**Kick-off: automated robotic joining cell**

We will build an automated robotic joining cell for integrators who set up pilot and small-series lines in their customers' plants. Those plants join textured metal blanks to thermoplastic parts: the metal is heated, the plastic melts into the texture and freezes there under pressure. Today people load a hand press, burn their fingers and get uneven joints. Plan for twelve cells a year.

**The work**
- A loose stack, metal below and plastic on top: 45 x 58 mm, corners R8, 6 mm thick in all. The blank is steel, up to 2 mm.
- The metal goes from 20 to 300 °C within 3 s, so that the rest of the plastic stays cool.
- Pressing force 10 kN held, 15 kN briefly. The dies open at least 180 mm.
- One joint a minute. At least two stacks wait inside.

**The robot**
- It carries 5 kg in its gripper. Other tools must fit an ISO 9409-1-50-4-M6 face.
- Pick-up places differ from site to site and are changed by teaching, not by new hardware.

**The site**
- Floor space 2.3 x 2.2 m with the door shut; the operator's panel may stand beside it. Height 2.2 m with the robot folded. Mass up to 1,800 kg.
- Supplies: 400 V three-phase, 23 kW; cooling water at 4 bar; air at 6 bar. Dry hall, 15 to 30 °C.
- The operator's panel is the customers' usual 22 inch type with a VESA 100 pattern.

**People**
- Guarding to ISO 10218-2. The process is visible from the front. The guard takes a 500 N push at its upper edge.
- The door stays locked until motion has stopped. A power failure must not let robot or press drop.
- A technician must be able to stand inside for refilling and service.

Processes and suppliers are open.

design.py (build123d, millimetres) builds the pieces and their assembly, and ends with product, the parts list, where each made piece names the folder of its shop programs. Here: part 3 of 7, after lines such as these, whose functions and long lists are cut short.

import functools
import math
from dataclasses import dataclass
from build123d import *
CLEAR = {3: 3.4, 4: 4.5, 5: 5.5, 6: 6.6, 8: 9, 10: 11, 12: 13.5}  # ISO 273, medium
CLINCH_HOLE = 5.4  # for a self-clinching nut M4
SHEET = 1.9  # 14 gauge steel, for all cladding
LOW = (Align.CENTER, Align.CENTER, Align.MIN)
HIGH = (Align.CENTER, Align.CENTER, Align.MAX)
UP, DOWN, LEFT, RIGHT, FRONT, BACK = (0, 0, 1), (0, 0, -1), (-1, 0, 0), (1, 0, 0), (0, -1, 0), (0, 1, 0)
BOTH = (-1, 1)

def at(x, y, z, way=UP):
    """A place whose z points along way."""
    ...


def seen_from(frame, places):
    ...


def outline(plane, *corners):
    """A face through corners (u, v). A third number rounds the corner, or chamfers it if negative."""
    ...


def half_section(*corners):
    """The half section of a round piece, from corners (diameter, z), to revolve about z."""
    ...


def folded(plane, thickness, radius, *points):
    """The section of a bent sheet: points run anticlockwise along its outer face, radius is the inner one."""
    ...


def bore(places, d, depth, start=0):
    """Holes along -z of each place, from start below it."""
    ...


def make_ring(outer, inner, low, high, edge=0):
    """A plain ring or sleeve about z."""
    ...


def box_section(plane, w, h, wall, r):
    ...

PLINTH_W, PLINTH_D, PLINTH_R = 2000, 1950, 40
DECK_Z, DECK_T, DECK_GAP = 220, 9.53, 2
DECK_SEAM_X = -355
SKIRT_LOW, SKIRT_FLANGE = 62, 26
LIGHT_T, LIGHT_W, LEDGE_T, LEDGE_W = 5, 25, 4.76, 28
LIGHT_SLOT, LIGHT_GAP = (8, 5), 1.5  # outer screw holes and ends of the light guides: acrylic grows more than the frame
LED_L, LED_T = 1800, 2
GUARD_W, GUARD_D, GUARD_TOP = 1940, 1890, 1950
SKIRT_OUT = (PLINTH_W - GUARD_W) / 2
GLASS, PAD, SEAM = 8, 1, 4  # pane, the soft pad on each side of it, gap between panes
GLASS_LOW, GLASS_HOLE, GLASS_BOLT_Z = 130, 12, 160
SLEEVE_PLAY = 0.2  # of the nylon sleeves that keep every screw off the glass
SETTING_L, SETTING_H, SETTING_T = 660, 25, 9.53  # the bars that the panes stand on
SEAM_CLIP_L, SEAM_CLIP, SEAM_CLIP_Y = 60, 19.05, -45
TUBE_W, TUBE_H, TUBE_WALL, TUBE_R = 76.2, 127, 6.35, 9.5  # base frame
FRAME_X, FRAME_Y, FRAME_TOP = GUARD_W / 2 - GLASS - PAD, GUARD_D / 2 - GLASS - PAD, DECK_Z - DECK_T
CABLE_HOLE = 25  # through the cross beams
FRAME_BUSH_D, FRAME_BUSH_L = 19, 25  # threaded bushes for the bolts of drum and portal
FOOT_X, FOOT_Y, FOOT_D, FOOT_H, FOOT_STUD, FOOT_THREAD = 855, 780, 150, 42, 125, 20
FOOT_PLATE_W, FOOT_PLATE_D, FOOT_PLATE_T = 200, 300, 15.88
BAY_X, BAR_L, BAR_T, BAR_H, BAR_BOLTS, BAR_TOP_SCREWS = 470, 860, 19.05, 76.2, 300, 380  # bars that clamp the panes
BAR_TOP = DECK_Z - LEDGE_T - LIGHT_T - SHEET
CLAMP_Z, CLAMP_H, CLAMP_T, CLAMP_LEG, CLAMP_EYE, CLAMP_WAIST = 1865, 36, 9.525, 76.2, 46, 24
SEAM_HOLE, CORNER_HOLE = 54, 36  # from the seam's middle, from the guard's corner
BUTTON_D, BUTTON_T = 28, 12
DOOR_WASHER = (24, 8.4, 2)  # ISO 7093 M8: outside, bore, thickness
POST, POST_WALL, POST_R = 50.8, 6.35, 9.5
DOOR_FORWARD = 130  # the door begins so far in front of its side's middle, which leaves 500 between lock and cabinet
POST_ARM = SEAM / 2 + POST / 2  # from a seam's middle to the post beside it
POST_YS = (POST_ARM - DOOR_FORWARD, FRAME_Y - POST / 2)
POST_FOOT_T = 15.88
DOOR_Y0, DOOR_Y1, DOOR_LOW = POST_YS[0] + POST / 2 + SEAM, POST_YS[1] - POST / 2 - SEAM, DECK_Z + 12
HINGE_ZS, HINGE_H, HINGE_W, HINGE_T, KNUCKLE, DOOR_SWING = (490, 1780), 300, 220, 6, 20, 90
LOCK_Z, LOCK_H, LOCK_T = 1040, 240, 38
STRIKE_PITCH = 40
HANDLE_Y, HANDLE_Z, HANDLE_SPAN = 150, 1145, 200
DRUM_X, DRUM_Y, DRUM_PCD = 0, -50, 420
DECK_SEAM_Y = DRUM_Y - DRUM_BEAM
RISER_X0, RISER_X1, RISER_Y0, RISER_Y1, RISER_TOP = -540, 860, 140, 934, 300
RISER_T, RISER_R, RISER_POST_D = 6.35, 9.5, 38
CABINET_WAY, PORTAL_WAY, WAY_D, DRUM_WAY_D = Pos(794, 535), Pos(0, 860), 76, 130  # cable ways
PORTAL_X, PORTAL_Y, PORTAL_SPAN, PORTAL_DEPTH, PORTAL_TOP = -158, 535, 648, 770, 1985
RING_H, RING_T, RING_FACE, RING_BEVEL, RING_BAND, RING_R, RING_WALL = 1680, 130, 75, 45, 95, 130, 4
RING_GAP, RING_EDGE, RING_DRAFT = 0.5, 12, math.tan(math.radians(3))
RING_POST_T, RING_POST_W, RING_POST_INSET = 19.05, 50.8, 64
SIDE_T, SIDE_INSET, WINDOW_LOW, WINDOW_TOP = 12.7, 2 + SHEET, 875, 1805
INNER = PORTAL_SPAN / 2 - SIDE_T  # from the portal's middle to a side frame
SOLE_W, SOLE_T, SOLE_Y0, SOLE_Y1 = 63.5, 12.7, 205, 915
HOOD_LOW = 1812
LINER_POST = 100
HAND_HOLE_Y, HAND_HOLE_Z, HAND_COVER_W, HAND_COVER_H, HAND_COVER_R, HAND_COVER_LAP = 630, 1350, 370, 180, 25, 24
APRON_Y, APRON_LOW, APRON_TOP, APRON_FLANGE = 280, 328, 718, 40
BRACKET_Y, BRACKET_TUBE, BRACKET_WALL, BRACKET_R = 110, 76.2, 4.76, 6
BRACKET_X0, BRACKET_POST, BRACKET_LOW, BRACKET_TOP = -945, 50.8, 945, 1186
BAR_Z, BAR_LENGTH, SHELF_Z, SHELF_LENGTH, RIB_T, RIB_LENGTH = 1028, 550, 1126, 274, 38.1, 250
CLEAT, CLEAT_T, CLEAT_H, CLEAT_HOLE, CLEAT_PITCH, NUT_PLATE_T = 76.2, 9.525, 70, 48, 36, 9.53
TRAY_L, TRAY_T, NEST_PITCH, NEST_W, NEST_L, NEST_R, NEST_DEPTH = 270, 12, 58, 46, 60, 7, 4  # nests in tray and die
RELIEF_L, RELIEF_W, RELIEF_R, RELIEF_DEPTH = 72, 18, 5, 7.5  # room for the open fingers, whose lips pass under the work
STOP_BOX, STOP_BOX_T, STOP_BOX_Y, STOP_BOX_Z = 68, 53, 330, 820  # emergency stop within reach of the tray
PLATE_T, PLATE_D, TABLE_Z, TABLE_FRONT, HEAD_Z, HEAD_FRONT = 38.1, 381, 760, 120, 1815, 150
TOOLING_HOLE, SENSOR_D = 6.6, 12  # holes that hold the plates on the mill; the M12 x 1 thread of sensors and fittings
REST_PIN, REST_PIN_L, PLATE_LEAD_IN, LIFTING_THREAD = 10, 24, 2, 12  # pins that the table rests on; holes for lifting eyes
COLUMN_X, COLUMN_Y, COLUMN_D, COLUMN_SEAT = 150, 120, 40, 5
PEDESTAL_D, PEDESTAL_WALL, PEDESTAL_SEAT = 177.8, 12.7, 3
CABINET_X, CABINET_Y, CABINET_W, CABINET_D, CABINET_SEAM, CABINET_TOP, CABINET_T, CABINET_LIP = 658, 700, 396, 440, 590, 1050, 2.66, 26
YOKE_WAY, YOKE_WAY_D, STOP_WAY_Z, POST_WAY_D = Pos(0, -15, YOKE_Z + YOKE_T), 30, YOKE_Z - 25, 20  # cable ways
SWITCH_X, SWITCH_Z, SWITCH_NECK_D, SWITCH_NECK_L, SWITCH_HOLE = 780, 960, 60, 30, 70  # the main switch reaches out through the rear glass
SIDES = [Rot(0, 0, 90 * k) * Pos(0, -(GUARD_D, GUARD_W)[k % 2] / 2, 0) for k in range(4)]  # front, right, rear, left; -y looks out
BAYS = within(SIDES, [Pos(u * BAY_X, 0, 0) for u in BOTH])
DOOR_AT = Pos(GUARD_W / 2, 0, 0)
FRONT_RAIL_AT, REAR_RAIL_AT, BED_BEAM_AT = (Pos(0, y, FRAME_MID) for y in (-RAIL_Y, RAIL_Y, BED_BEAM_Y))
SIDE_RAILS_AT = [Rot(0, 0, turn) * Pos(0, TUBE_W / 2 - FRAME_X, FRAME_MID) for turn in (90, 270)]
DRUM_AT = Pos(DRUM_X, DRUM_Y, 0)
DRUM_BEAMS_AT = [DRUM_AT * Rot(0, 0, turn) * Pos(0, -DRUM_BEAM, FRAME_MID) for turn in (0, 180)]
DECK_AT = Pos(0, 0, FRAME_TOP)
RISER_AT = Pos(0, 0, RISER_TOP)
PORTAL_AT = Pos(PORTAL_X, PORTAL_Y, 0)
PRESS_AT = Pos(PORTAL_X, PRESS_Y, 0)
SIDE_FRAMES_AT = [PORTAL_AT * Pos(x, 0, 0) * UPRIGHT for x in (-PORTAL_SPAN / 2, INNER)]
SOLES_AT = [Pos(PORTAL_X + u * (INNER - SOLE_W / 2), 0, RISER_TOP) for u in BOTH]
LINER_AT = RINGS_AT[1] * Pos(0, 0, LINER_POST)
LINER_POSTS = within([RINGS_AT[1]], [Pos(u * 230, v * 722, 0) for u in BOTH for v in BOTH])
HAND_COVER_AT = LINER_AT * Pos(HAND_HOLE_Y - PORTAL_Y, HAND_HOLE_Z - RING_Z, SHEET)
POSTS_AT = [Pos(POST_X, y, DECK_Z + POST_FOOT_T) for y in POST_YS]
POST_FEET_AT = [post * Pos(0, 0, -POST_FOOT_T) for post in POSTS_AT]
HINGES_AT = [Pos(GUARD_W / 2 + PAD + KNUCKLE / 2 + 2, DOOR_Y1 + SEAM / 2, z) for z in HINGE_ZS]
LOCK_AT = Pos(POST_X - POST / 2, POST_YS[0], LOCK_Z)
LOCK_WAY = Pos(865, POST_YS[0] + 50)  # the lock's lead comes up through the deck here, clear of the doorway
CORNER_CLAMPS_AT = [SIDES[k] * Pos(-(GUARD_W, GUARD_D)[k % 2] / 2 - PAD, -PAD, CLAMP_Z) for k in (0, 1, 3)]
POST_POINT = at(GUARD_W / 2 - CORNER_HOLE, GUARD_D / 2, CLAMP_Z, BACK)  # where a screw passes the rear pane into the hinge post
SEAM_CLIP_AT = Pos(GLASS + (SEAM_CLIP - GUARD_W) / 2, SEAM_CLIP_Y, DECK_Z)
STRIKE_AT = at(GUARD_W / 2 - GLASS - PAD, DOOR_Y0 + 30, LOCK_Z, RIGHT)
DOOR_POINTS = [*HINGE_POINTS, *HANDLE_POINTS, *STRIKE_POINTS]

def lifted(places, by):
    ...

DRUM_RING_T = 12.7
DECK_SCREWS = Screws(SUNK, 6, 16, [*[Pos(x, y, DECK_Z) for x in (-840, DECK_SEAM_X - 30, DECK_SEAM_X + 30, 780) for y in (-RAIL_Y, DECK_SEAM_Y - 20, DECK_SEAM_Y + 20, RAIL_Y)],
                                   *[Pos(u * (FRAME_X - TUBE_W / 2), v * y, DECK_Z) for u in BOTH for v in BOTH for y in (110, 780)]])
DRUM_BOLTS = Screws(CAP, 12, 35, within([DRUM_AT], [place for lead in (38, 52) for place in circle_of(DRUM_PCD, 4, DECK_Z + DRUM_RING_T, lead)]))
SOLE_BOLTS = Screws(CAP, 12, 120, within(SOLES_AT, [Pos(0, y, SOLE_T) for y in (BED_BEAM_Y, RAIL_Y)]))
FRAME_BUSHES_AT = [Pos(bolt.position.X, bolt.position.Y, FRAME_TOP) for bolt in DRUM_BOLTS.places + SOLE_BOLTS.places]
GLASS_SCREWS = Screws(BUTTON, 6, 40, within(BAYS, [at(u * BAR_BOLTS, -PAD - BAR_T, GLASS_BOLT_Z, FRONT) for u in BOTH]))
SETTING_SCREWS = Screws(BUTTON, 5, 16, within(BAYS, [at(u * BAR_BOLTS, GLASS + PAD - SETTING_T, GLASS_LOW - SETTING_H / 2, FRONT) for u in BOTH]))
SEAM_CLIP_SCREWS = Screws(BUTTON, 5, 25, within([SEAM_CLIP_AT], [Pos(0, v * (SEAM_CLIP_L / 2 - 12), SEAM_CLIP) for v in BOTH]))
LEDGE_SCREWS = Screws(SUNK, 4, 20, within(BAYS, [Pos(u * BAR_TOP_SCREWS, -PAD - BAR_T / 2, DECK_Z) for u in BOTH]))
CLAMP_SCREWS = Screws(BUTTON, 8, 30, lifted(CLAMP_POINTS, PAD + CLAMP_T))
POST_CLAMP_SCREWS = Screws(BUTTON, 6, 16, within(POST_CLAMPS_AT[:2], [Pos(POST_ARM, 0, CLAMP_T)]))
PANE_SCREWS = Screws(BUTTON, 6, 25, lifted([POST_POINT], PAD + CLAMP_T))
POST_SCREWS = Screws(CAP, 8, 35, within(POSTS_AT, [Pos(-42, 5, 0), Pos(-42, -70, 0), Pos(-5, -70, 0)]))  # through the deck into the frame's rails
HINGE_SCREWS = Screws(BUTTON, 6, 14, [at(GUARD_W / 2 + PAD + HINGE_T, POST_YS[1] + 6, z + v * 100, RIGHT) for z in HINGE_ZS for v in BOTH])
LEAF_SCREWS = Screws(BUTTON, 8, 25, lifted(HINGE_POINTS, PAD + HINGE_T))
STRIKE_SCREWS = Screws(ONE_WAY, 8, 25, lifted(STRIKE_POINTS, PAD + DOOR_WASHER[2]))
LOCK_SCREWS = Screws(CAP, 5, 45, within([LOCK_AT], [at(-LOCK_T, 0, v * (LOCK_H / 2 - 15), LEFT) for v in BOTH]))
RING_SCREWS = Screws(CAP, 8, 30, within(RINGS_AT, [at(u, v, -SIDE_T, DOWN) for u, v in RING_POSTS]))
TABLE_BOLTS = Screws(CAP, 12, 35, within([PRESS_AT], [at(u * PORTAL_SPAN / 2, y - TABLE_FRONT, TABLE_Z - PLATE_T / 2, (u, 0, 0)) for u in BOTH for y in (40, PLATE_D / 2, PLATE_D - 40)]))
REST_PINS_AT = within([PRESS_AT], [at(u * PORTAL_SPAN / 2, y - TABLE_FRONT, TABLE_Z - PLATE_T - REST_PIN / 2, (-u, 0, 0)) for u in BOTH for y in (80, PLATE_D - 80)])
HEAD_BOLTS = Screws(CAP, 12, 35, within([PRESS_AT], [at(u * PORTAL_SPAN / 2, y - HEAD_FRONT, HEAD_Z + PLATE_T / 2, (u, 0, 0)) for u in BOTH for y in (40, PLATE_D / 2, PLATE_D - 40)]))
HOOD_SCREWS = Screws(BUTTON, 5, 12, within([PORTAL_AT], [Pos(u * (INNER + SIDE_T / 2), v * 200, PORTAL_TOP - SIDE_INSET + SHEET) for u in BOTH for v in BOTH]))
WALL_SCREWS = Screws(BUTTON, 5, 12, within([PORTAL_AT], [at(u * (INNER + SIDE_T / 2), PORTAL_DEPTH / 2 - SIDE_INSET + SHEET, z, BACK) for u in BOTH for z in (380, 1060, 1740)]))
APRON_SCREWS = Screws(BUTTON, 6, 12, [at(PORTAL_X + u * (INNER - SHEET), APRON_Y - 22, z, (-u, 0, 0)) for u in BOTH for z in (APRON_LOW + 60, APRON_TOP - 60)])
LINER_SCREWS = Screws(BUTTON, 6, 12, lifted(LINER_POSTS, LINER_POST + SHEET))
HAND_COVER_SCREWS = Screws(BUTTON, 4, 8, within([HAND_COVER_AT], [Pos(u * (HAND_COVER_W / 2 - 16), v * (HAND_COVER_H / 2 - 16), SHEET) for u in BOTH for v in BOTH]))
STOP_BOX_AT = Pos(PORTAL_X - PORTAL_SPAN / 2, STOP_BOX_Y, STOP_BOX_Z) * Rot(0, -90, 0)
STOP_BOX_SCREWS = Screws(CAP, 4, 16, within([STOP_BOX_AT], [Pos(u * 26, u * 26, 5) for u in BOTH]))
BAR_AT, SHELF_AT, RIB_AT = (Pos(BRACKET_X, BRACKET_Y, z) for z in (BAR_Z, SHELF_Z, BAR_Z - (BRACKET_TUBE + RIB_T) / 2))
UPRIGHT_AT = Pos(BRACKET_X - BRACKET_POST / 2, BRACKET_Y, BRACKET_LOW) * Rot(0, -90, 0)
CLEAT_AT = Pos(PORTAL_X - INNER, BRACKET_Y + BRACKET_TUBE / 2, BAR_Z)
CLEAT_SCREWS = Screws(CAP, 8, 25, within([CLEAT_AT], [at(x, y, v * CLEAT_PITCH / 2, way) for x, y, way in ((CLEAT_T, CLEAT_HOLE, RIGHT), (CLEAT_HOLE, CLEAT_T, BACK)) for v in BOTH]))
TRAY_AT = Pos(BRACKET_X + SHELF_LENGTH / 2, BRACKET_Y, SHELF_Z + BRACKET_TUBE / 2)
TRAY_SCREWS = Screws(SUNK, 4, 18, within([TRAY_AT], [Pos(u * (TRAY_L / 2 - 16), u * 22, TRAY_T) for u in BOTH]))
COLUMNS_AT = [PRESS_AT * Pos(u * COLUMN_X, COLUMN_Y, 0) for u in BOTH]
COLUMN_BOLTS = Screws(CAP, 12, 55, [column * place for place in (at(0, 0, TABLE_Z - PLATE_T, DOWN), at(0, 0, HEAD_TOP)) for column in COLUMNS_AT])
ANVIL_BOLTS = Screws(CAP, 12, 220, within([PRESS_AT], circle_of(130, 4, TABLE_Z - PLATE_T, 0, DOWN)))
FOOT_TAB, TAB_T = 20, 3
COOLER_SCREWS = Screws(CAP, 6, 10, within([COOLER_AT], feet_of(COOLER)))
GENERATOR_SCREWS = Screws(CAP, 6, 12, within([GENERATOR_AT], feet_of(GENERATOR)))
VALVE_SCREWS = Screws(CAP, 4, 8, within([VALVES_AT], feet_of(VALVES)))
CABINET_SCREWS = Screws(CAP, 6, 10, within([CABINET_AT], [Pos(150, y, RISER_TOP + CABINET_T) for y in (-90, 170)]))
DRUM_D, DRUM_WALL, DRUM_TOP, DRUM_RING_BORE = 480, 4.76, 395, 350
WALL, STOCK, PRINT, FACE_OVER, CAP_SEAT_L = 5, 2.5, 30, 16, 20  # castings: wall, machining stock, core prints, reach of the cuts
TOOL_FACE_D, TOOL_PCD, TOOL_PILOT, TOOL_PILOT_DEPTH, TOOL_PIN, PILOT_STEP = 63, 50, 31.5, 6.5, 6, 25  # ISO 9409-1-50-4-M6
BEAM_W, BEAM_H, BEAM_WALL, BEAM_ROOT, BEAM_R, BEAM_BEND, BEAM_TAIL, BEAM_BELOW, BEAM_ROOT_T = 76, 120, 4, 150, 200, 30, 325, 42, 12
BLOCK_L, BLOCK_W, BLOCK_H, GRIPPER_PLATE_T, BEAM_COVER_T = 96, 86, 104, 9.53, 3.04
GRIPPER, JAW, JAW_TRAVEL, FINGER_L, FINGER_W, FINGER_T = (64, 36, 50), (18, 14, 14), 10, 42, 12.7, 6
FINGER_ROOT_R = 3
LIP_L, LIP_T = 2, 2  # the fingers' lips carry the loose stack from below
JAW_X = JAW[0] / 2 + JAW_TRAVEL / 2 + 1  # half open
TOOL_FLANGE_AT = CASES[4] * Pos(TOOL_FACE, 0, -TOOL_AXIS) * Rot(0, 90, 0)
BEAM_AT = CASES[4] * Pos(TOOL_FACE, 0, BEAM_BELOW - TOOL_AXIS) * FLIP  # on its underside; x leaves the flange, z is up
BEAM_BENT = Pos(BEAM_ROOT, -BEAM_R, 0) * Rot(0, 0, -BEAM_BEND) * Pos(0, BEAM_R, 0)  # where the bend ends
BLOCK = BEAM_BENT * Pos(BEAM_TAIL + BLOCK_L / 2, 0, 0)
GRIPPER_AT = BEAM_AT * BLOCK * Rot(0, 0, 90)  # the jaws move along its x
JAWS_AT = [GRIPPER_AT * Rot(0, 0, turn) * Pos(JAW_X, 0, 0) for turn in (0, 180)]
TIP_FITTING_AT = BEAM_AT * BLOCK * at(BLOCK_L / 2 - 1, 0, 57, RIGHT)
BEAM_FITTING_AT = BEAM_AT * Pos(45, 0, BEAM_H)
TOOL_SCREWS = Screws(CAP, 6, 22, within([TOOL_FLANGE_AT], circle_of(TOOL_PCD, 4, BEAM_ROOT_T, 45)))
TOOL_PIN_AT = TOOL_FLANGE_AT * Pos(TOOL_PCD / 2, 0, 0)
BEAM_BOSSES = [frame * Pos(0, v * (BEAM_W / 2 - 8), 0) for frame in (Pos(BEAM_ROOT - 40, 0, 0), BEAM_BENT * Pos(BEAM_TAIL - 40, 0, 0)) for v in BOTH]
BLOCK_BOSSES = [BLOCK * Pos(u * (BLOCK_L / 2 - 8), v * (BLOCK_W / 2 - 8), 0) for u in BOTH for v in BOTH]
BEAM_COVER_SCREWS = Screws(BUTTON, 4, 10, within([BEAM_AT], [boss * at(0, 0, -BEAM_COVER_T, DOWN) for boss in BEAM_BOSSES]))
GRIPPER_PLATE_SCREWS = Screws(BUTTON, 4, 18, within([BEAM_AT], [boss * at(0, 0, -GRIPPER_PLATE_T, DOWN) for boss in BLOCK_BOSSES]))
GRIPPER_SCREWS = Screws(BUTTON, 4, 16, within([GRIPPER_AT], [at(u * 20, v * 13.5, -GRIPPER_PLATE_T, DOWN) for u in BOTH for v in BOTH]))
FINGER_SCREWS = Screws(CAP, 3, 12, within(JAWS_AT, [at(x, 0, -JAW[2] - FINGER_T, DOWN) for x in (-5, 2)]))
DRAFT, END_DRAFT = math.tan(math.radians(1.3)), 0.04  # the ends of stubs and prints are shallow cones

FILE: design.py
def beam_plan(z, half, start, end):
    """The beam's outline at that height, from start along its root to end along its tail."""
    spot = lambda frame, x, y: tuple((frame * Pos(x, y, 0)).position)[:2]
    with BuildSketch(Plane.XY.offset(z)) as plan:
        with BuildLine():
            for y in (-half, half):
                Line((start, y), (BEAM_ROOT, y))
                RadiusArc((BEAM_ROOT, y), spot(BEAM_BENT, 0, y), BEAM_R + y)
                Line(spot(BEAM_BENT, 0, y), spot(BEAM_BENT, end, y))
            Line((start, -half), (start, half))
            Line(spot(BEAM_BENT, end, -half), spot(BEAM_BENT, end, half))
        make_face()
    return plan.sketch


def beam_body(wall, root):
    """Beam and end block, less wall; both are open below, where the mould parts."""
    low, top, block_top = -STOCK, BEAM_H - wall, BLOCK_H - wall
    with BuildPart() as beam:
        loft([beam_plan(z, BEAM_W / 2 - wall - DRAFT * z, root + DRAFT * z, BEAM_TAIL + 16 - wall - DRAFT * z) for z in (low, top)], ruled=True)
        fillet(beam.faces().sort_by(Axis.Z)[-1].edges(), 7 - wall)
    with BuildPart() as block:
        for z in (low, block_top):
            with BuildSketch(Plane(BLOCK * Pos(0, 0, z))):
                RectangleRounded(BLOCK_L - 2 * (wall + DRAFT * z), BLOCK_W - 2 * (wall + DRAFT * z), 10 - wall - DRAFT * z)
        loft(ruled=True)
        fillet(block.faces().sort_by(Axis.Z)[-1].edges(), 7 - wall)
        add(beam.part)
    return block.part


@functools.cache
def beam_casting():
    with BuildPart() as room:
        add(beam_body(BEAM_WALL, BEAM_ROOT_T + STOCK))
        with Locations(*lifted(BEAM_BOSSES + BLOCK_BOSSES, -STOCK)):
            Box(10, 11, 15 + STOCK, align=LOW, mode=Mode.SUBTRACT)
    return beam_body(0, -3.5), room.part


BEAM_FLAT_H, BEAM_FLAT_W, BEAM_CUTTER = 77, 64, 15.875  # the machined faces of the root wall


def make_beam():
    with BuildPart() as beam:
        add(beam_casting()[0])
        add(beam_casting()[1], mode=Mode.SUBTRACT)
        split(bisect_by=Plane.XY)
        Box(10, 2 * BEAM_W, BEAM_FLAT_H, align=(Align.MAX, Align.CENTER, Align.MIN), mode=Mode.SUBTRACT)
        with BuildSketch():
            with Locations((BEAM_ROOT_T + BEAM_CUTTER / 2, 0)):
                SlotOverall(BEAM_FLAT_W, BEAM_CUTTER, rotation=90)
        extrude(amount=BEAM_FLAT_H, mode=Mode.SUBTRACT)
        TOOL_SCREWS.passing(BEAM_AT, BEAM_ROOT_T)
        bore(seen_from(BEAM_AT, lifted([TOOL_FLANGE_AT], BEAM_ROOT_T)), PILOT_STEP, BEAM_ROOT_T)
        bore(seen_from(BEAM_AT, lifted([TOOL_PIN_AT], BEAM_ROOT_T)), TOOL_PIN, BEAM_ROOT_T)
        BEAM_COVER_SCREWS.tapped(BEAM_AT, BEAM_COVER_T, 12)
        GRIPPER_PLATE_SCREWS.tapped(BEAM_AT, GRIPPER_PLATE_T, 12)
        bore(seen_from(BEAM_AT, [TIP_FITTING_AT, BEAM_FITTING_AT]), SENSOR_D, BEAM_WALL + 3, -1)
    return beam.part


def make_tool_pilot():
    """Centres the beam and lines the cable's way; it lies captive between two shoulders."""
    with BuildPart() as pilot:
        revolve(half_section((19, -6, -0.8), (TOOL_PILOT - 0.12, -6, -0.5), (TOOL_PILOT - 0.12, 0), (PILOT_STEP - 0.08, 0), (PILOT_STEP - 0.08, BEAM_ROOT_T + 1, -0.5), (19, BEAM_ROOT_T + 1, -0.8)), Axis.Z)
    return pilot.part


def make_dowel(d, length):
    """Ground to m6, tight in its reamed hole; drawn at its nominal size."""
    with BuildPart() as dowel:
        Cylinder(d / 2, length, align=LOW)
        chamfer(dowel.edges().filter_by(GeomType.CIRCLE), 0.1 * d)
    return dowel.part


def make_beam_cover():
    with BuildPart() as cover:
        extrude(beam_plan(0, BEAM_W / 2 - 1, 2, BEAM_TAIL - 1), amount=BEAM_COVER_T, dir=DOWN)
        BEAM_COVER_SCREWS.passing(BEAM_AT, BEAM_COVER_T)
    return cover.part


JAW_SLOT = 2 * (JAW[0] + JAW_TRAVEL + 1) + 4


def make_gripper_plate():
    with BuildPart() as plate:
        with BuildSketch():
            RectangleRounded(BLOCK_W + 4, BLOCK_L, 8)
            RectangleRounded(JAW_SLOT, JAW[1] + 2, 1.5, mode=Mode.SUBTRACT)
        extrude(amount=-GRIPPER_PLATE_T)
        GRIPPER_PLATE_SCREWS.passing(GRIPPER_AT, GRIPPER_PLATE_T)
        GRIPPER_SCREWS.passing(GRIPPER_AT, GRIPPER_PLATE_T)
        bore([Pos(0, -31, 0)], 6.6, GRIPPER_PLATE_T)  # for the purge hose
    return plate.part


def make_gripper_body():
    """Its jaws run in a T slot."""
    with BuildPart() as body:
        Box(*GRIPPER, align=LOW)
        Box(JAW_SLOT - 4, JAW[1] + 0.1, 4, align=LOW, mode=Mode.SUBTRACT)
        with Locations((0, 0, 4)):
            Box(JAW_SLOT - 4, JAW[1] + 6.1, 5.1, align=LOW, mode=Mode.SUBTRACT)
        with Locations((0, 0, 0.5)):
            Box(2, JAW[1] + 7, 9, align=LOW)  # the wedge's guide, on which the jaws shut
        GRIPPER_SCREWS.tapped(GRIPPER_AT, GRIPPER_PLATE_T, 8)
    return body.part


def make_gripper_jaw():
    with BuildPart() as jaw:
        with Locations((0, 0, 4.05)):
            Box(JAW[0], JAW[1] + 6, 5, align=LOW)
            Box(JAW[0], JAW[1], JAW[2] + 4.05, align=HIGH)
        FINGER_SCREWS.tapped(JAWS_AT[0], FINGER_T, 8)
    return jaw.part


def make_finger():
    """Half open, the two faces are a nest's width apart; shut, the lips lie under the blank."""
    top, heel, face = -JAW[2], -JAW[0] / 2, NEST_W / 2 - JAW_X
    tip = top - FINGER_L
    with BuildPart() as finger:
        extrude(outline(Plane.XZ.offset(-FINGER_W / 2), (heel, top), (heel, top - FINGER_T), (face, top - FINGER_T, FINGER_ROOT_R), (face, tip + LIP_T), (face - LIP_L, tip + LIP_T, -0.5), (face - LIP_L, tip),
                        (face + 4, tip, 1), (face + FINGER_T + 1, top - FINGER_T), (face + FINGER_T + 1, top)), amount=FINGER_W, dir=FRONT)
        bore(seen_from(JAWS_AT[0], FINGER_SCREWS.places[:2]), CLEAR[3], FINGER_T)
    return finger.part


# ---------------------------------------------------------------- pieces: base frame, deck and skirt


def frame_tube(frame, length, cable_way=False):
    """A tube of the welded base frame, along x, tapped wherever a screw meets it."""
    with BuildPart() as tube:
        extrude(box_section(Plane.YZ, TUBE_W, TUBE_H, TUBE_WALL, TUBE_R), amount=length / 2, both=True)
        DECK_SCREWS.tapped(frame, DECK_T, TUBE_WALL)
        POST_SCREWS.tapped(frame, POST_FOOT_T + DECK_T, TUBE_WALL)
        bore(seen_from(frame, FRAME_BUSHES_AT), FRAME_BUSH_D, TUBE_WALL)
        GLASS_SCREWS.tapped(frame, BAR_T + GLASS + 2 * PAD, TUBE_WALL)
        SETTING_SCREWS.tapped(frame, SETTING_T, TUBE_WALL)
        if cable_way:
            bore([at(0, TUBE_W / 2, 0, BACK)], CABLE_HOLE, TUBE_W)
    return tube.part


def make_front_rail():
    return frame_tube(FRONT_RAIL_AT, 2 * FRAME_X)


def make_rear_rail():
    return frame_tube(REAR_RAIL_AT, 2 * FRAME_X)


def make_side_rail():
    return frame_tube(SIDE_RAILS_AT[0], 2 * (FRAME_Y - TUBE_W))


def make_front_beam():
    return frame_tube(DRUM_BEAMS_AT[0], 2 * (FRAME_X - TUBE_W))


def make_middle_beam():
    return frame_tube(DRUM_BEAMS_AT[1], 2 * (FRAME_X - TUBE_W), cable_way=True)


def make_bed_beam():
    return frame_tube(BED_BEAM_AT, 2 * (FRAME_X - TUBE_W), cable_way=True)


@functools.cache
def make_frame_bush():
    """Welded into a tube's top wall; the bead lies in the chamfer and is dressed flush."""
    with BuildPart() as bush:
        revolve(half_section((DRUM_BOLTS.d, -FRAME_BUSH_L), (FRAME_BUSH_D - 0.1, -FRAME_BUSH_L), (FRAME_BUSH_D - 0.1, 0, -2), (DRUM_BOLTS.d, 0)), Axis.Z)
    return bush.part


def make_foot_plate():
    with BuildPart() as plate:
        with BuildSketch():
            RectangleRounded(FOOT_PLATE_W, FOOT_PLATE_D, 12)
        extrude(amount=FOOT_PLATE_T)
        Hole(FOOT_THREAD / 2)
    return plate.part


def make_foot():
    with BuildPart() as foot:
        revolve(half_section((0, 0), (FOOT_D, 0), (FOOT_D, FOOT_H - 14, 6), (50, FOOT_H), (FOOT_THREAD, FOOT_H), (FOOT_THREAD, FOOT_H + FOOT_STUD, -2), (0, FOOT_H + FOOT_STUD)), Axis.Z)
    return foot.part


def make_nut(d, flats, height):
    with BuildPart() as nut:
        with BuildSketch():
            RegularPolygon(flats / 2, 6, major_radius=False)
            Circle(d / 2, mode=Mode.SUBTRACT)
        extrude(amount=height)
    return nut.part


def deck_plate(u, v):
    """The plate on that side of the two seams."""
    x0, x1, y0, y1 = DECK_SEAM_X + u * DECK_GAP / 2, u * FRAME_X, DECK_SEAM_Y + v * DECK_GAP / 2, v * FRAME_Y
    with BuildPart() as plate:
        extrude(outline(Plane.XY, (x0, y0), (x1, y0), (x1, y1), (x0, y1)), amount=DECK_T, dir=UP)
        DECK_SCREWS.countersunk(DECK_AT, DECK_T)
        DRUM_BOLTS.passing(DECK_AT, DECK_T, DRUM_RING_T)
        SOLE_BOLTS.passing(DECK_AT, DECK_T, SOLE_T + RISER_TOP - DECK_Z)
        POST_SCREWS.passing(DECK_AT, DECK_T, POST_FOOT_T)
        SEAM_CLIP_SCREWS.tapped(DECK_AT, SEAM_CLIP, DECK_T)
        bore(lifted([DRUM_AT], DECK_T), DRUM_WAY_D, DECK_T)
        bore(lifted([CABINET_WAY], DECK_T), WAY_D, DECK_T)
        bore(lifted([LOCK_WAY], DECK_T), POST_WAY_D, DECK_T)
    return plate.part


def make_front_left_deck():
    return deck_plate(-1, -1)


def make_front_right_deck():
    return deck_plate(1, -1)


def make_rear_left_deck():
    return deck_plate(-1, 1)


def make_rear_right_deck():
    return deck_plate(1, 1)


# The pieces round the plinth are drawn in the frame of a side: y = 0 is the outer face of the glass.


def make_pane_bar():
    with BuildPart() as bar:
        with Locations((0, -PAD - BAR_T / 2, BAR_TOP)):
            Box(BAR_L, BAR_T, BAR_H, align=HIGH)
        GLASS_SCREWS.passing(BAYS[0], BAR_T)
        LEDGE_SCREWS.tapped(BAYS[0], DECK_Z - BAR_TOP, 13)
    return bar.part


def make_glazing_strip():
    with BuildPart() as strip:
        with Locations((0, -PAD / 2, BAR_TOP)):
            Box(BAR_L, PAD, BAR_H, align=HIGH)
        GLASS_SCREWS.passing(BAYS[0], PAD, BAR_T)
    return strip.part


def make_setting_bar():
    """A pane's weight rests on it, and not on the screws."""
    with BuildPart() as bar:
        with Locations((0, GLASS + PAD - SETTING_T / 2, GLASS_LOW)):
            Box(SETTING_L, SETTING_T, SETTING_H, align=HIGH)
        SETTING_SCREWS.passing(BAYS[0], SETTING_T)
    return bar.part


def make_seam_clip():
    """It backs the glass at the foot of the left seam."""
    with BuildPart() as clip:
        Box(SEAM_CLIP, SEAM_CLIP_L, SEAM_CLIP, align=LOW)
        SEAM_CLIP_SCREWS.passing(SEAM_CLIP_AT, SEAM_CLIP)
    return clip.part

def make_door_sill():
    """It stands in for the glass under the door."""
    with BuildPart() as sill:
        with Locations((-DOOR_FORWARD / 2, GLASS / 2, DECK_Z)):
            Box(BAR_L + DOOR_FORWARD, GLASS, DECK_Z - GLASS_LOW, align=HIGH)
        GLASS_SCREWS.passing(BAYS[0], GLASS, BAR_T + PAD)
    return sill.part


def skirt(length):
    top, lip = BAR_TOP + SHEET, SKIRT_FLANGE - SKIRT_OUT
    with BuildPart() as channel:
        extrude(folded(Plane.YZ, SHEET, SHEET, (lip, top), (-SKIRT_OUT, top), (-SKIRT_OUT, SKIRT_LOW), (lip, SKIRT_LOW)), amount=length / 2 - PLINTH_R, both=True)
        LEDGE_SCREWS.passing(SIDES[0], SHEET, LEDGE_T + LIGHT_T)
    return channel.part


def make_front_skirt():
    return skirt(PLINTH_W)


def make_side_skirt():
    return skirt(PLINTH_D)


def make_skirt_corner():
    with BuildPart() as corner:
        revolve(half_section((2 * (PLINTH_R - SHEET), SKIRT_LOW), (2 * PLINTH_R, SKIRT_LOW), (2 * PLINTH_R, BAR_TOP + SHEET), (2 * (PLINTH_R - SHEET), BAR_TOP + SHEET)), Axis.Z, 90)
    return corner.part


def edge_band(low, width, cornered, gap=0):
    """The plan of a band along the plinth's edge; those of the sides run round the corners."""
    with BuildSketch(Plane.XY.offset(low)) as band:
        with Locations((0, -SKIRT_OUT)):
            if cornered:
                RectangleRounded(PLINTH_D, 4 * PLINTH_R, PLINTH_R, align=(Align.CENTER, Align.MIN))
                Rectangle(PLINTH_D, PLINTH_R, align=(Align.CENTER, Align.MIN), mode=Mode.INTERSECT)
            else:
                Rectangle(PLINTH_W - 2 * PLINTH_R - 2 * gap, width, align=(Align.CENTER, Align.MIN))
        if cornered:
            with Locations((0, width - SKIRT_OUT)):
                RectangleRounded(PLINTH_D - 2 * width, 2 * PLINTH_R, 3, align=(Align.CENTER, Align.MIN), mode=Mode.SUBTRACT)
    return band.sketch


def light_guide(cornered):
    with BuildPart() as guide:
        extrude(edge_band(BAR_TOP + SHEET, LIGHT_W, cornered, LIGHT_GAP), amount=LIGHT_T, dir=UP)
        LEDGE_SCREWS.passing(SIDES[0], LIGHT_T, LEDGE_T)
        with BuildSketch(Plane.XY.offset(BAR_TOP + SHEET)):  # the outer holes are slots
            with Locations(*[(u * (BAY_X + BAR_TOP_SCREWS), -PAD - BAR_T / 2) for u in BOTH]):
                SlotOverall(*LIGHT_SLOT)
        extrude(amount=LIGHT_T, mode=Mode.SUBTRACT)
    return guide.part


def ledge(cornered):
    with BuildPart() as strip:
        extrude(edge_band(DECK_Z - LEDGE_T, LEDGE_W, cornered), amount=LEDGE_T, dir=UP)
        LEDGE_SCREWS.countersunk(SIDES[0], LEDGE_T)
    return strip.part


def make_front_light_guide():
    return light_guide(False)


def make_side_light_guide():
    return light_guide(True)


def make_front_ledge():
    return ledge(False)


def make_side_ledge():
    return ledge(True)


def make_led_tape():
    with BuildPart() as tape:
        with Locations((0, LIGHT_W - SKIRT_OUT + LED_T / 2, BAR_TOP + SHEET + 0.2)):
            Box(LED_L, LED_T, LIGHT_T - 0.4, align=LOW)
    return tape.part


# ---------------------------------------------------------------- pieces: guard


def pane(end, holes, seam=0):
    """Toughened glass from the seam at x = seam to end; holes are (x, z)."""
    with BuildPart() as glass:
        with BuildSketch(Plane.XZ):
            Polygon((seam + SEAM / 2, GLASS_LOW), (end, GLASS_LOW), (end, GUARD_TOP), (seam + SEAM / 2, GUARD_TOP), align=None)
            with Locations(*[(BAY_X + u * BAR_BOLTS, GLASS_BOLT_Z) for u in BOTH], (seam + SEAM_HOLE, CLAMP_Z), *holes):
                Circle(GLASS_HOLE / 2, mode=Mode.SUBTRACT)
        extrude(amount=GLASS / 2, both=True)
    return glass.part


def make_end_pane():
    return pane(GUARD_W / 2, [(GUARD_W / 2 - CORNER_HOLE, CLAMP_Z)])


def make_switch_pane():
    """The rear pane behind the cabinet."""
    with BuildPart() as glass:
        add(pane(GUARD_W / 2, [(x, CLAMP_Z) for x in (POST_POINT.position.X, POST_POINT.position.X - POST_ARM - SEAM_HOLE)]))
        bore([at(SWITCH_X, GLASS / 2, SWITCH_Z, BACK)], SWITCH_HOLE, GLASS)
    return glass.part


def make_side_pane():
    return pane(GUARD_D / 2 - GLASS - SEAM, [(GUARD_D / 2 - CORNER_HOLE, CLAMP_Z)])


def make_post_pane():
    return pane(GUARD_D / 2 - GLASS - SEAM, [(GUARD_D / 2 - CORNER_HOLE, CLAMP_Z), (DOOR_FORWARD + SEAM_HOLE, HANDLE_Z)], DOOR_FORWARD)


def make_door_pane():
    with BuildPart() as glass:
        extrude(outline(Plane.YZ, (DOOR_Y0, DOOR_LOW), (DOOR_Y1, DOOR_LOW), (DOOR_Y1, GUARD_TOP), (DOOR_Y0, GUARD_TOP)), amount=GLASS, dir=LEFT)
        bore(seen_from(DOOR_AT, DOOR_POINTS), GLASS_HOLE, GLASS)
    return glass.part


def make_pad():
    return make_ring(BUTTON_D, CLEAR[8], 0, PAD)


def make_glass_sleeve(screw):
    """It lines a hole in a pane whose outer face is z = 0."""
    return make_ring(GLASS_HOLE - SLEEVE_PLAY, screw + SLEEVE_PLAY, -GLASS, 0)


def make_washer(outer, inner, thickness):
    return make_ring(outer, inner, 0, thickness)


def make_button():
    """The nut on the inside of a pane."""
    with BuildPart() as button:
        revolve(half_section((8, 0), (BUTTON_D, 0), (BUTTON_D, BUTTON_T, -1.5), (8, BUTTON_T)), Axis.Z)
    return button.part


def dog_bone(left, right, right_screws):
    with BuildPart() as clamp:
        with BuildSketch() as plan:
            with Locations(((left + right) / 2, 0)):
                Rectangle(right - left, CLAMP_WAIST)
            with Locations((left, 0), (right, 0)):
                Circle(CLAMP_EYE / 2)
            fillet(plan.vertices().filter_by(lambda corner: left < corner.X < right and abs(corner.Y) > 1), 6)
        extrude(amount=CLAMP_T)
        for x, screws in ((left, CLAMP_SCREWS), (right, right_screws)):
            bore([Pos(x, 0, CLAMP_T)], CLEAR[screws.d], CLAMP_T)
    return clamp.part


def make_seam_clamp():
    return dog_bone(-SEAM_HOLE, SEAM_HOLE, CLAMP_SCREWS)


def make_post_clamp():
    return dog_bone(-SEAM_HOLE, POST_ARM, POST_CLAMP_SCREWS)


def angle_section(plane, leg, wall, corner=0):
    return outline(plane, (corner, corner), (corner + leg, corner), (corner + leg, corner + wall), (corner + wall, corner + wall), (corner + wall, corner + leg), (corner, corner + leg))


def make_corner_clamp():
    with BuildPart() as clamp:
        extrude(angle_section(Plane.XY, CLAMP_LEG, CLAMP_T, -CLAMP_T), amount=CLAMP_H / 2, both=True)
        CLAMP_SCREWS.passing(CORNER_CLAMPS_AT[0], CLAMP_T)
    return clamp.part


def guard_post(frame):
    with BuildPart() as post:
        extrude(box_section(Plane.XY, POST, POST, POST_WALL, POST_R), amount=GUARD_TOP - frame.position.Z)
        POST_CLAMP_SCREWS.tapped(frame, CLAMP_T, POST_WALL)
        LOCK_SCREWS.tapped(frame, LOCK_T, POST_WALL)
        HINGE_SCREWS.tapped(frame, HINGE_T, POST_WALL)
        PANE_SCREWS.tapped(frame, GLASS + 2 * PAD + CLAMP_T, POST_WALL)
    return post.part


def make_lock_post():
    return guard_post(POSTS_AT[0])


def make_hinge_post():
    return guard_post(POSTS_AT[1])


def make_post_foot():
    half, back, side = POST / 2, -75, -83
    with BuildPart() as foot:
        extrude(outline(Plane.XY, (back, side, 6), (14, side, 6), (14, -half), (half, -half), (half, half), (back, half, 6)), amount=POST_FOOT_T, dir=UP)
        POST_SCREWS.passing(POST_FEET_AT[0], POST_FOOT_T)
    return foot.part


LEAF_X = -KNUCKLE / 2 - 2  # from the hinge's pin to the face that its leaves lie on
KNUCKLE_H = HINGE_H / 6


def make_hinge_leaf_fixed():
    """The leaf on the post, with the outer knuckles, the pin and the lugs that stop the door."""
    with BuildPart() as leaf:
        with Locations((LEAF_X + HINGE_T / 2, KNUCKLE / 2 + 0.5, 0)):
            Box(HINGE_T, POST - KNUCKLE / 2, HINGE_H, align=(Align.CENTER, Align.MIN, Align.CENTER))
        for v in BOTH:
            with BuildSketch(Plane.XY.offset(v * (HINGE_H - KNUCKLE_H) / 2)):
                Circle(KNUCKLE / 2)
                Polygon((LEAF_X, 0), (0, 0), (0, KNUCKLE), (LEAF_X, KNUCKLE), align=None)
                Polygon((0, LEAF_X + HINGE_T), (KNUCKLE, LEAF_X + HINGE_T), (KNUCKLE, 0), (0, 0), align=None)
            extrude(amount=KNUCKLE_H / 2, both=True)
        Cylinder(5, HINGE_H)
        HINGE_SCREWS.passing(HINGES_AT[0], HINGE_T)
    return leaf.part


def make_hinge_leaf_moving():
    with BuildPart() as leaf:
        with Locations((LEAF_X + HINGE_T / 2, -KNUCKLE / 2 - 0.5, 0)):
            Box(HINGE_T, HINGE_W - KNUCKLE / 2, HINGE_H, align=(Align.CENTER, Align.MAX, Align.CENTER))
        with BuildSketch():
            Circle(KNUCKLE / 2)
            Polygon((LEAF_X, -KNUCKLE), (LEAF_X + HINGE_T, -KNUCKLE), (0, 0), (LEAF_X, -3), align=None)
            Circle(5.05, mode=Mode.SUBTRACT)
        extrude(amount=HINGE_H / 2 - KNUCKLE_H - 0.05, both=True)
        LEAF_SCREWS.passing(HINGES_AT[0], HINGE_T)
    return leaf.part


STRIKE_Y = STRIKE_AT.position.Y - POST_YS[0]  # from the post's middle
LOCK_STOP_AT, LOCK_KEY_AT, LOCK_SOCKET_AT = (at(-LOCK_T, 20, z, LEFT) for z in (70, -45, -80))  # on the lock's inner face


def make_door_lock():
    """Guard-locking safety switch; the strike's tongue enters its slot. Its key chooses teaching or freeing the brakes, and its socket takes the enabling switch."""
    with BuildPart() as lock:
        with Locations((-LOCK_T / 2, -20, 0)):
            Box(LOCK_T, STRIKE_Y + 42, LOCK_H, align=(Align.CENTER, Align.MIN, Align.CENTER))
        fillet(lock.edges().filter_by(Axis.X), 5)
        with Locations((0, STRIKE_Y, 0)):
            Box(2 * LOCK_T - 16, 24, 22, mode=Mode.SUBTRACT)
        with Locations(LOCK_KEY_AT, LOCK_SOCKET_AT):
            Cylinder(11, 8, align=LOW)
        bore([LOCK_STOP_AT], 22, 10)
        LOCK_SCREWS.passing(LOCK_AT, LOCK_T)
    return lock.part


def make_mushroom():
    """The head of a stop button that is built into a unit."""
    with BuildPart() as head:
        revolve(half_section((0, -10), (22, -10), (22, 8), (38, 8), (38, 20, 5), (0, 22)), Axis.Z)
    return head.part


def make_stop_box():
    with BuildPart() as box:
        with BuildSketch():
            RectangleRounded(STOP_BOX, STOP_BOX, 6)
        extrude(amount=STOP_BOX_T)
        bore([Pos(0, 0, STOP_BOX_T)], 22, 10)
        STOP_BOX_SCREWS.passing(STOP_BOX_AT, 5)
        bore(seen_from(STOP_BOX_AT, STOP_BOX_SCREWS.places), 9, STOP_BOX_T, -STOP_BOX_T)
    return box.part


STRIKE_GRIP = GLASS + 2 * PAD + DOOR_WASHER[2]


def make_door_strike():
    """z = 0 lies against the inside of the door; the block meets the lock when the door is shut."""
    depth = POST - GLASS - 2 * PAD
    with BuildPart() as strike:
        Box(STRIKE_PITCH + 32, 32, depth, align=HIGH)
        with Locations((0, 0, -depth)):
            Box(10, 10, 24, align=HIGH)
        chamfer(strike.faces().sort_by(Axis.Z)[0].edges(), 2)
        STRIKE_SCREWS.tapped(STRIKE_AT, STRIKE_GRIP, 15)
    return strike.part


def make_door_handle():
    with BuildPart() as handle:
        with Locations((0, 0, 45)):
            Cylinder(10, HANDLE_SPAN + 80, rotation=(90, 0, 0))
        with Locations(*[(0, v * HANDLE_SPAN / 2, 0) for v in BOTH]):
            Cylinder(8, 45, align=LOW)
            Cylinder(4, 14, align=LOW, mode=Mode.SUBTRACT)
    return handle.part


# ---------------------------------------------------------------- pieces: riser and portal


def make_riser():
    """An upturned tray under portal and cabinet; z = 0 is its top."""
    drop, relief, notch = DECK_Z - RISER_TOP, RISER_T + RISER_R + 1, 160
    with BuildPart() as riser:
        extrude(folded(Plane.YZ.offset(RISER_X0 + relief), RISER_T, RISER_R, (RISER_Y1, drop), (RISER_Y1, 0), (RISER_Y0, 0), (RISER_Y0, drop)), amount=RISER_X1 - RISER_X0 - 2 * relief, dir=RIGHT)
        extrude(folded(Plane.XZ.offset(-RISER_Y0 - relief), RISER_T, RISER_R, (RISER_X1, drop), (RISER_X1, 0), (RISER_X0, 0), (RISER_X0, drop)), amount=RISER_Y1 - RISER_Y0 - 2 * relief, dir=BACK)
        with BuildSketch():
            with Locations((DRUM_X, DRUM_Y)):
                Circle(DRUM_D / 2 + 6)
            with Locations((DRUM_X, RISER_Y0)):
                Rectangle(2 * notch, 2 * relief)
        extrude(amount=drop, mode=Mode.SUBTRACT)
        SOLE_BOLTS.passing(RISER_AT, RISER_T, SOLE_T)
        CABINET_SCREWS.tapped(RISER_AT, CABINET_T, RISER_T)
        GENERATOR_SCREWS.tapped(RISER_AT, TAB_T + CABINET_T, RISER_T)
        COOLER_SCREWS.tapped(RISER_AT, TAB_T, RISER_T)
        VALVE_SCREWS.tapped(RISER_AT, TAB_T, RISER_T)
        bore([CABINET_WAY, PORTAL_WAY], WAY_D, RISER_T)
    return riser.part


def make_riser_post():
    return make_ring(RISER_POST_D, CLEAR[12], 0, RISER_TOP - RISER_T - DECK_Z, 1)


SIDE_HALF, SIDE_TOP, SIDE_R = PORTAL_DEPTH / 2 - SIDE_INSET, PORTAL_TOP - SIDE_INSET, RING_R - SIDE_INSET


def make_side_frame():
    """One leg of the press frame; both legs have all holes."""
    window = PORTAL_DEPTH / 2 - RING_BAND
    with BuildPart() as side:
        extrude(outline(Plane.XY, (-SIDE_HALF, RISER_TOP, SIDE_R), (SIDE_HALF, RISER_TOP), (SIDE_HALF, SIDE_TOP, SIDE_R), (-SIDE_HALF, SIDE_TOP, SIDE_R)), amount=SIDE_T, dir=UP)
        extrude(outline(Plane.XY, (-window, WINDOW_LOW, 35), (window, WINDOW_LOW, 35), (window, WINDOW_TOP, 35), (-window, WINDOW_TOP, 35)), amount=SIDE_T, dir=UP, mode=Mode.SUBTRACT)
        left, right = SIDE_FRAMES_AT
        for screws in (RING_SCREWS, TABLE_BOLTS, HEAD_BOLTS):
            screws.passing(left, SIDE_T)
        HOOD_SCREWS.tapped(left, SHEET, 14)
        WALL_SCREWS.tapped(left, SHEET, 14)
        APRON_SCREWS.tapped(left, SHEET, SIDE_T)
        CLEAT_SCREWS.tapped(left, CLEAT_T, SIDE_T)
        STOP_BOX_SCREWS.tapped(left, 5, SIDE_T)
        bore(seen_from(left, [STOP_BOX_AT]), 14, SIDE_T)  # the stop box's lead
        bore(seen_from(left, lifted(REST_PINS_AT, SIDE_T)), REST_PIN, SIDE_T)
        bore(seen_from(right, LINER_POSTS), 6, SIDE_T)
    return side.part


def make_sole():
    with BuildPart() as sole:
        with Locations((0, (SOLE_Y0 + SOLE_Y1) / 2, 0)):
            Box(SOLE_W, SOLE_Y1 - SOLE_Y0, SOLE_T, align=LOW)
        SOLE_BOLTS.passing(SOLES_AT[0], SOLE_T)
    return sole.part


def ring_body(wall, low):
    """The ring as if it were solid, less wall, down to z = low."""
    corners = [Vector(RING_DRAFT * low, low), Vector(RING_DRAFT * RING_FACE, RING_FACE), Vector(RING_BEVEL, RING_T), Vector(RING_BAND - RING_DRAFT * RING_T, RING_T), Vector(RING_BAND - RING_DRAFT * low, low)]
    inward = [(b - a).normalized().rotate(Axis.Z, -90) for a, b in zip(corners, corners[1:])]
    shifts = [Vector(1 / inward[0].X, 0), *[(a + b) / (1 + a.dot(b)) for a, b in zip(inward, inward[1:])], Vector(1 / inward[-1].X, 0)]
    section = [(p.X - PORTAL_DEPTH / 2, p.Y, *[RING_EDGE - wall][:p.Y > low]) for p in (corner + shift * wall for corner, shift in zip(corners, shifts))]
    with BuildPart() as body:
        with BuildSketch(mode=Mode.PRIVATE) as plan:
            RectangleRounded(PORTAL_DEPTH, RING_H, RING_R)
        sweep(outline(Plane.XZ.offset(RING_H / 2 - RING_R), *section), plan.wire())
    return body.part


def make_portal_ring():
    """A formed channel, open toward the side frame; its posts hold the trimmed rims just clear."""
    with BuildPart() as ring:
        add(ring_body(0, RING_GAP))
        add(ring_body(RING_WALL, -5), mode=Mode.SUBTRACT)
    return ring.part


def make_ring_post():
    """Bonded into the ring with elastic adhesive."""
    with BuildPart() as post:
        Box(RING_POST_T, RING_POST_W, RING_T - RING_WALL, align=LOW)
        bore([at(0, 0, 0, DOWN)], RING_SCREWS.d, 23)
    return post.part


def make_hood():
    out, top = SIDE_HALF + SHEET, SIDE_TOP + SHEET
    with BuildPart() as hood:
        extrude(folded(Plane.YZ, SHEET, SIDE_R, (out, HOOD_LOW), (out, top), (-out, top), (-out, HOOD_LOW)), amount=PORTAL_SPAN / 2 - 0.5, both=True)
        HOOD_SCREWS.passing(PORTAL_AT, SHEET)
    return hood.part


def make_back_wall():
    half = PORTAL_SPAN / 2 - 0.5
    with BuildPart() as wall:
        extrude(outline(Plane.XZ.offset(-SIDE_HALF), (-half, RISER_TOP + 2), (half, RISER_TOP + 2), (half, HOOD_LOW - 2), (-half, HOOD_LOW - 2)), amount=SHEET, dir=BACK)
        WALL_SCREWS.passing(PORTAL_AT, SHEET)
    return wall.part


def make_liner():
    with BuildPart() as liner:
        with BuildSketch():
            inset = RING_BAND - RING_DRAFT * LINER_POST + 1.5
            RectangleRounded(PORTAL_DEPTH - 2 * inset, RING_H - 2 * inset, RING_R - inset)
        extrude(amount=SHEET)
        with BuildSketch(Plane(LINER_AT.inverse() * HAND_COVER_AT)):
            RectangleRounded(HAND_COVER_W - 2 * HAND_COVER_LAP, HAND_COVER_H - 2 * HAND_COVER_LAP, HAND_COVER_R)
        extrude(amount=-SHEET, mode=Mode.SUBTRACT)
        LINER_SCREWS.passing(LINER_AT, SHEET)
        bore(seen_from(LINER_AT, HAND_COVER_SCREWS.places), CLINCH_HOLE, SHEET, SHEET)
    return liner.part


def make_hand_cover():
    """The black cover on the liner; the press's hoses are reached behind it."""
    with BuildPart() as cover:
        with BuildSketch():
            RectangleRounded(HAND_COVER_W, HAND_COVER_H, HAND_COVER_R)
        extrude(amount=SHEET)
        HAND_COVER_SCREWS.passing(HAND_COVER_AT, SHEET)
    return cover.part


def make_apron():
    """Its flanges look forward, so that it comes off for the cooler and the valves."""
    back = APRON_Y - PORTAL_Y + SHEET
    with BuildPart() as apron:
        extrude(folded(Plane.XY.offset(APRON_LOW), SHEET, SHEET, (INNER, back - APRON_FLANGE), (INNER, back), (-INNER, back), (-INNER, back - APRON_FLANGE)), amount=APRON_TOP - APRON_LOW, dir=UP)
        APRON_SCREWS.passing(PORTAL_AT, SHEET)
    return apron.part


# ---------------------------------------------------------------- pieces: side bracket


def bracket_tube(frame, length, height):
    with BuildPart() as tube:
        extrude(box_section(Plane.YZ, BRACKET_TUBE, height, BRACKET_WALL, BRACKET_R), amount=length)
        CLEAT_SCREWS.passing(frame, BRACKET_WALL, CLEAT_T)
        TRAY_SCREWS.tapped(frame, TRAY_T, BRACKET_WALL)
    return tube.part


def make_bracket_bar():
    return bracket_tube(BAR_AT, BAR_LENGTH, BRACKET_TUBE)


def make_bracket_shelf():
    return bracket_tube(SHELF_AT, SHELF_LENGTH, BRACKET_TUBE)


def make_bracket_rib():
    return bracket_tube(RIB_AT, RIB_LENGTH, RIB_T)


def make_bracket_post():
    return bracket_tube(UPRIGHT_AT, BRACKET_TOP - BRACKET_LOW, BRACKET_POST)


@functools.cache
def make_tube_plug(height):
    """Plug for a tube that ends at x = 0."""
    with BuildPart() as plug:
        with BuildSketch(Plane.YZ):
            RectangleRounded(BRACKET_TUBE, height, BRACKET_R)
        extrude(amount=3)
        extrude(box_section(Plane.YZ, BRACKET_TUBE - 2 * BRACKET_WALL, height - 2 * BRACKET_WALL, 2, 3), amount=-10)
    return plug.part


def make_cleat():
    with BuildPart() as cleat:
        extrude(angle_section(Plane.XY, CLEAT, CLEAT_T), amount=CLEAT_H / 2, both=True)
        CLEAT_SCREWS.passing(CLEAT_AT, CLEAT_T)
    return cleat.part


def make_nut_plate():
    """It lies inside the bracket's bar and takes the cleat's screws."""
    with BuildPart() as plate:
        with BuildSketch():
            RectangleRounded(30, CLEAT_PITCH + 22, 4)
        extrude(amount=NUT_PLATE_T)
        bore([Pos(0, v * CLEAT_PITCH / 2, NUT_PLATE_T) for v in BOTH], CLEAT_SCREWS.d, NUT_PLATE_T)
    return plate.part


def make_tray():
    with BuildPart() as tray:
        Box(TRAY_L, BRACKET_TUBE, TRAY_T, align=LOW)
        with BuildSketch(Plane.XY.offset(TRAY_T)):
            with GridLocations(NEST_PITCH, 0, 3, 1):
                RectangleRounded(NEST_W, NEST_L, NEST_R)
        extrude(amount=-NEST_DEPTH, mode=Mode.SUBTRACT)
        with BuildSketch(Plane.XY.offset(TRAY_T)):
            with GridLocations(NEST_PITCH, 0, 3, 1):
                RectangleRounded(RELIEF_L, RELIEF_W, RELIEF_R)
        extrude(amount=-RELIEF_DEPTH, mode=Mode.SUBTRACT)
        TRAY_SCREWS.countersunk(TRAY_AT, TRAY_T)
    return tray.part


# ---------------------------------------------------------------- pieces: press
# z is the height above the floor, with the press nearly shut.


def tooling_holes(front):
    return [[u * 260, y - front] for u in BOTH for y in (25, PLATE_D - 25)]


def press_plate(low, front):
    with BuildPart() as plate:
        with Locations((0, PLATE_D / 2 - front, low)):
            Box(2 * INNER, PLATE_D, PLATE_T, align=LOW)
        chamfer(plate.edges().filter_by(Axis.Y).group_by(Axis.Z)[0], PLATE_LEAD_IN)
        bore([Pos(u * 225, y - front, low + PLATE_T) for u in BOTH for y in (25, PLATE_D - 25)], LIFTING_THREAD, 24)
        TABLE_BOLTS.tapped(PRESS_AT, SIDE_T, 29)
        HEAD_BOLTS.tapped(PRESS_AT, SIDE_T, 29)
        COLUMN_BOLTS.passing(PRESS_AT, PLATE_T)
        bore([Pos(x, y, low + PLATE_T) for x, y in tooling_holes(front)], TOOLING_HOLE, PLATE_T)
    return plate.part


def column_seats(places):
    bore(seen_from(PRESS_AT, places), COLUMN_D + 0.03, COLUMN_SEAT)
    with Locations(*seen_from(PRESS_AT, places)):
        Cone(COLUMN_D / 2 + 0.015, COLUMN_D / 2 + 1.015, 1, align=HIGH, mode=Mode.SUBTRACT)


def make_table():
    with BuildPart() as table:
        add(press_plate(TABLE_Z - PLATE_T, TABLE_FRONT))
        column_seats(lifted(COLUMNS_AT, TABLE_Z))
        bore([Pos(0, 0, TABLE_Z)], PEDESTAL_D + 0.4, PEDESTAL_SEAT)
        bore([Pos(0, 0, TABLE_Z)], 20, PLATE_T)  # the pyrometer's lead and the air hose
        ANVIL_BOLTS.passing(PRESS_AT, PLATE_T)
    return table.part
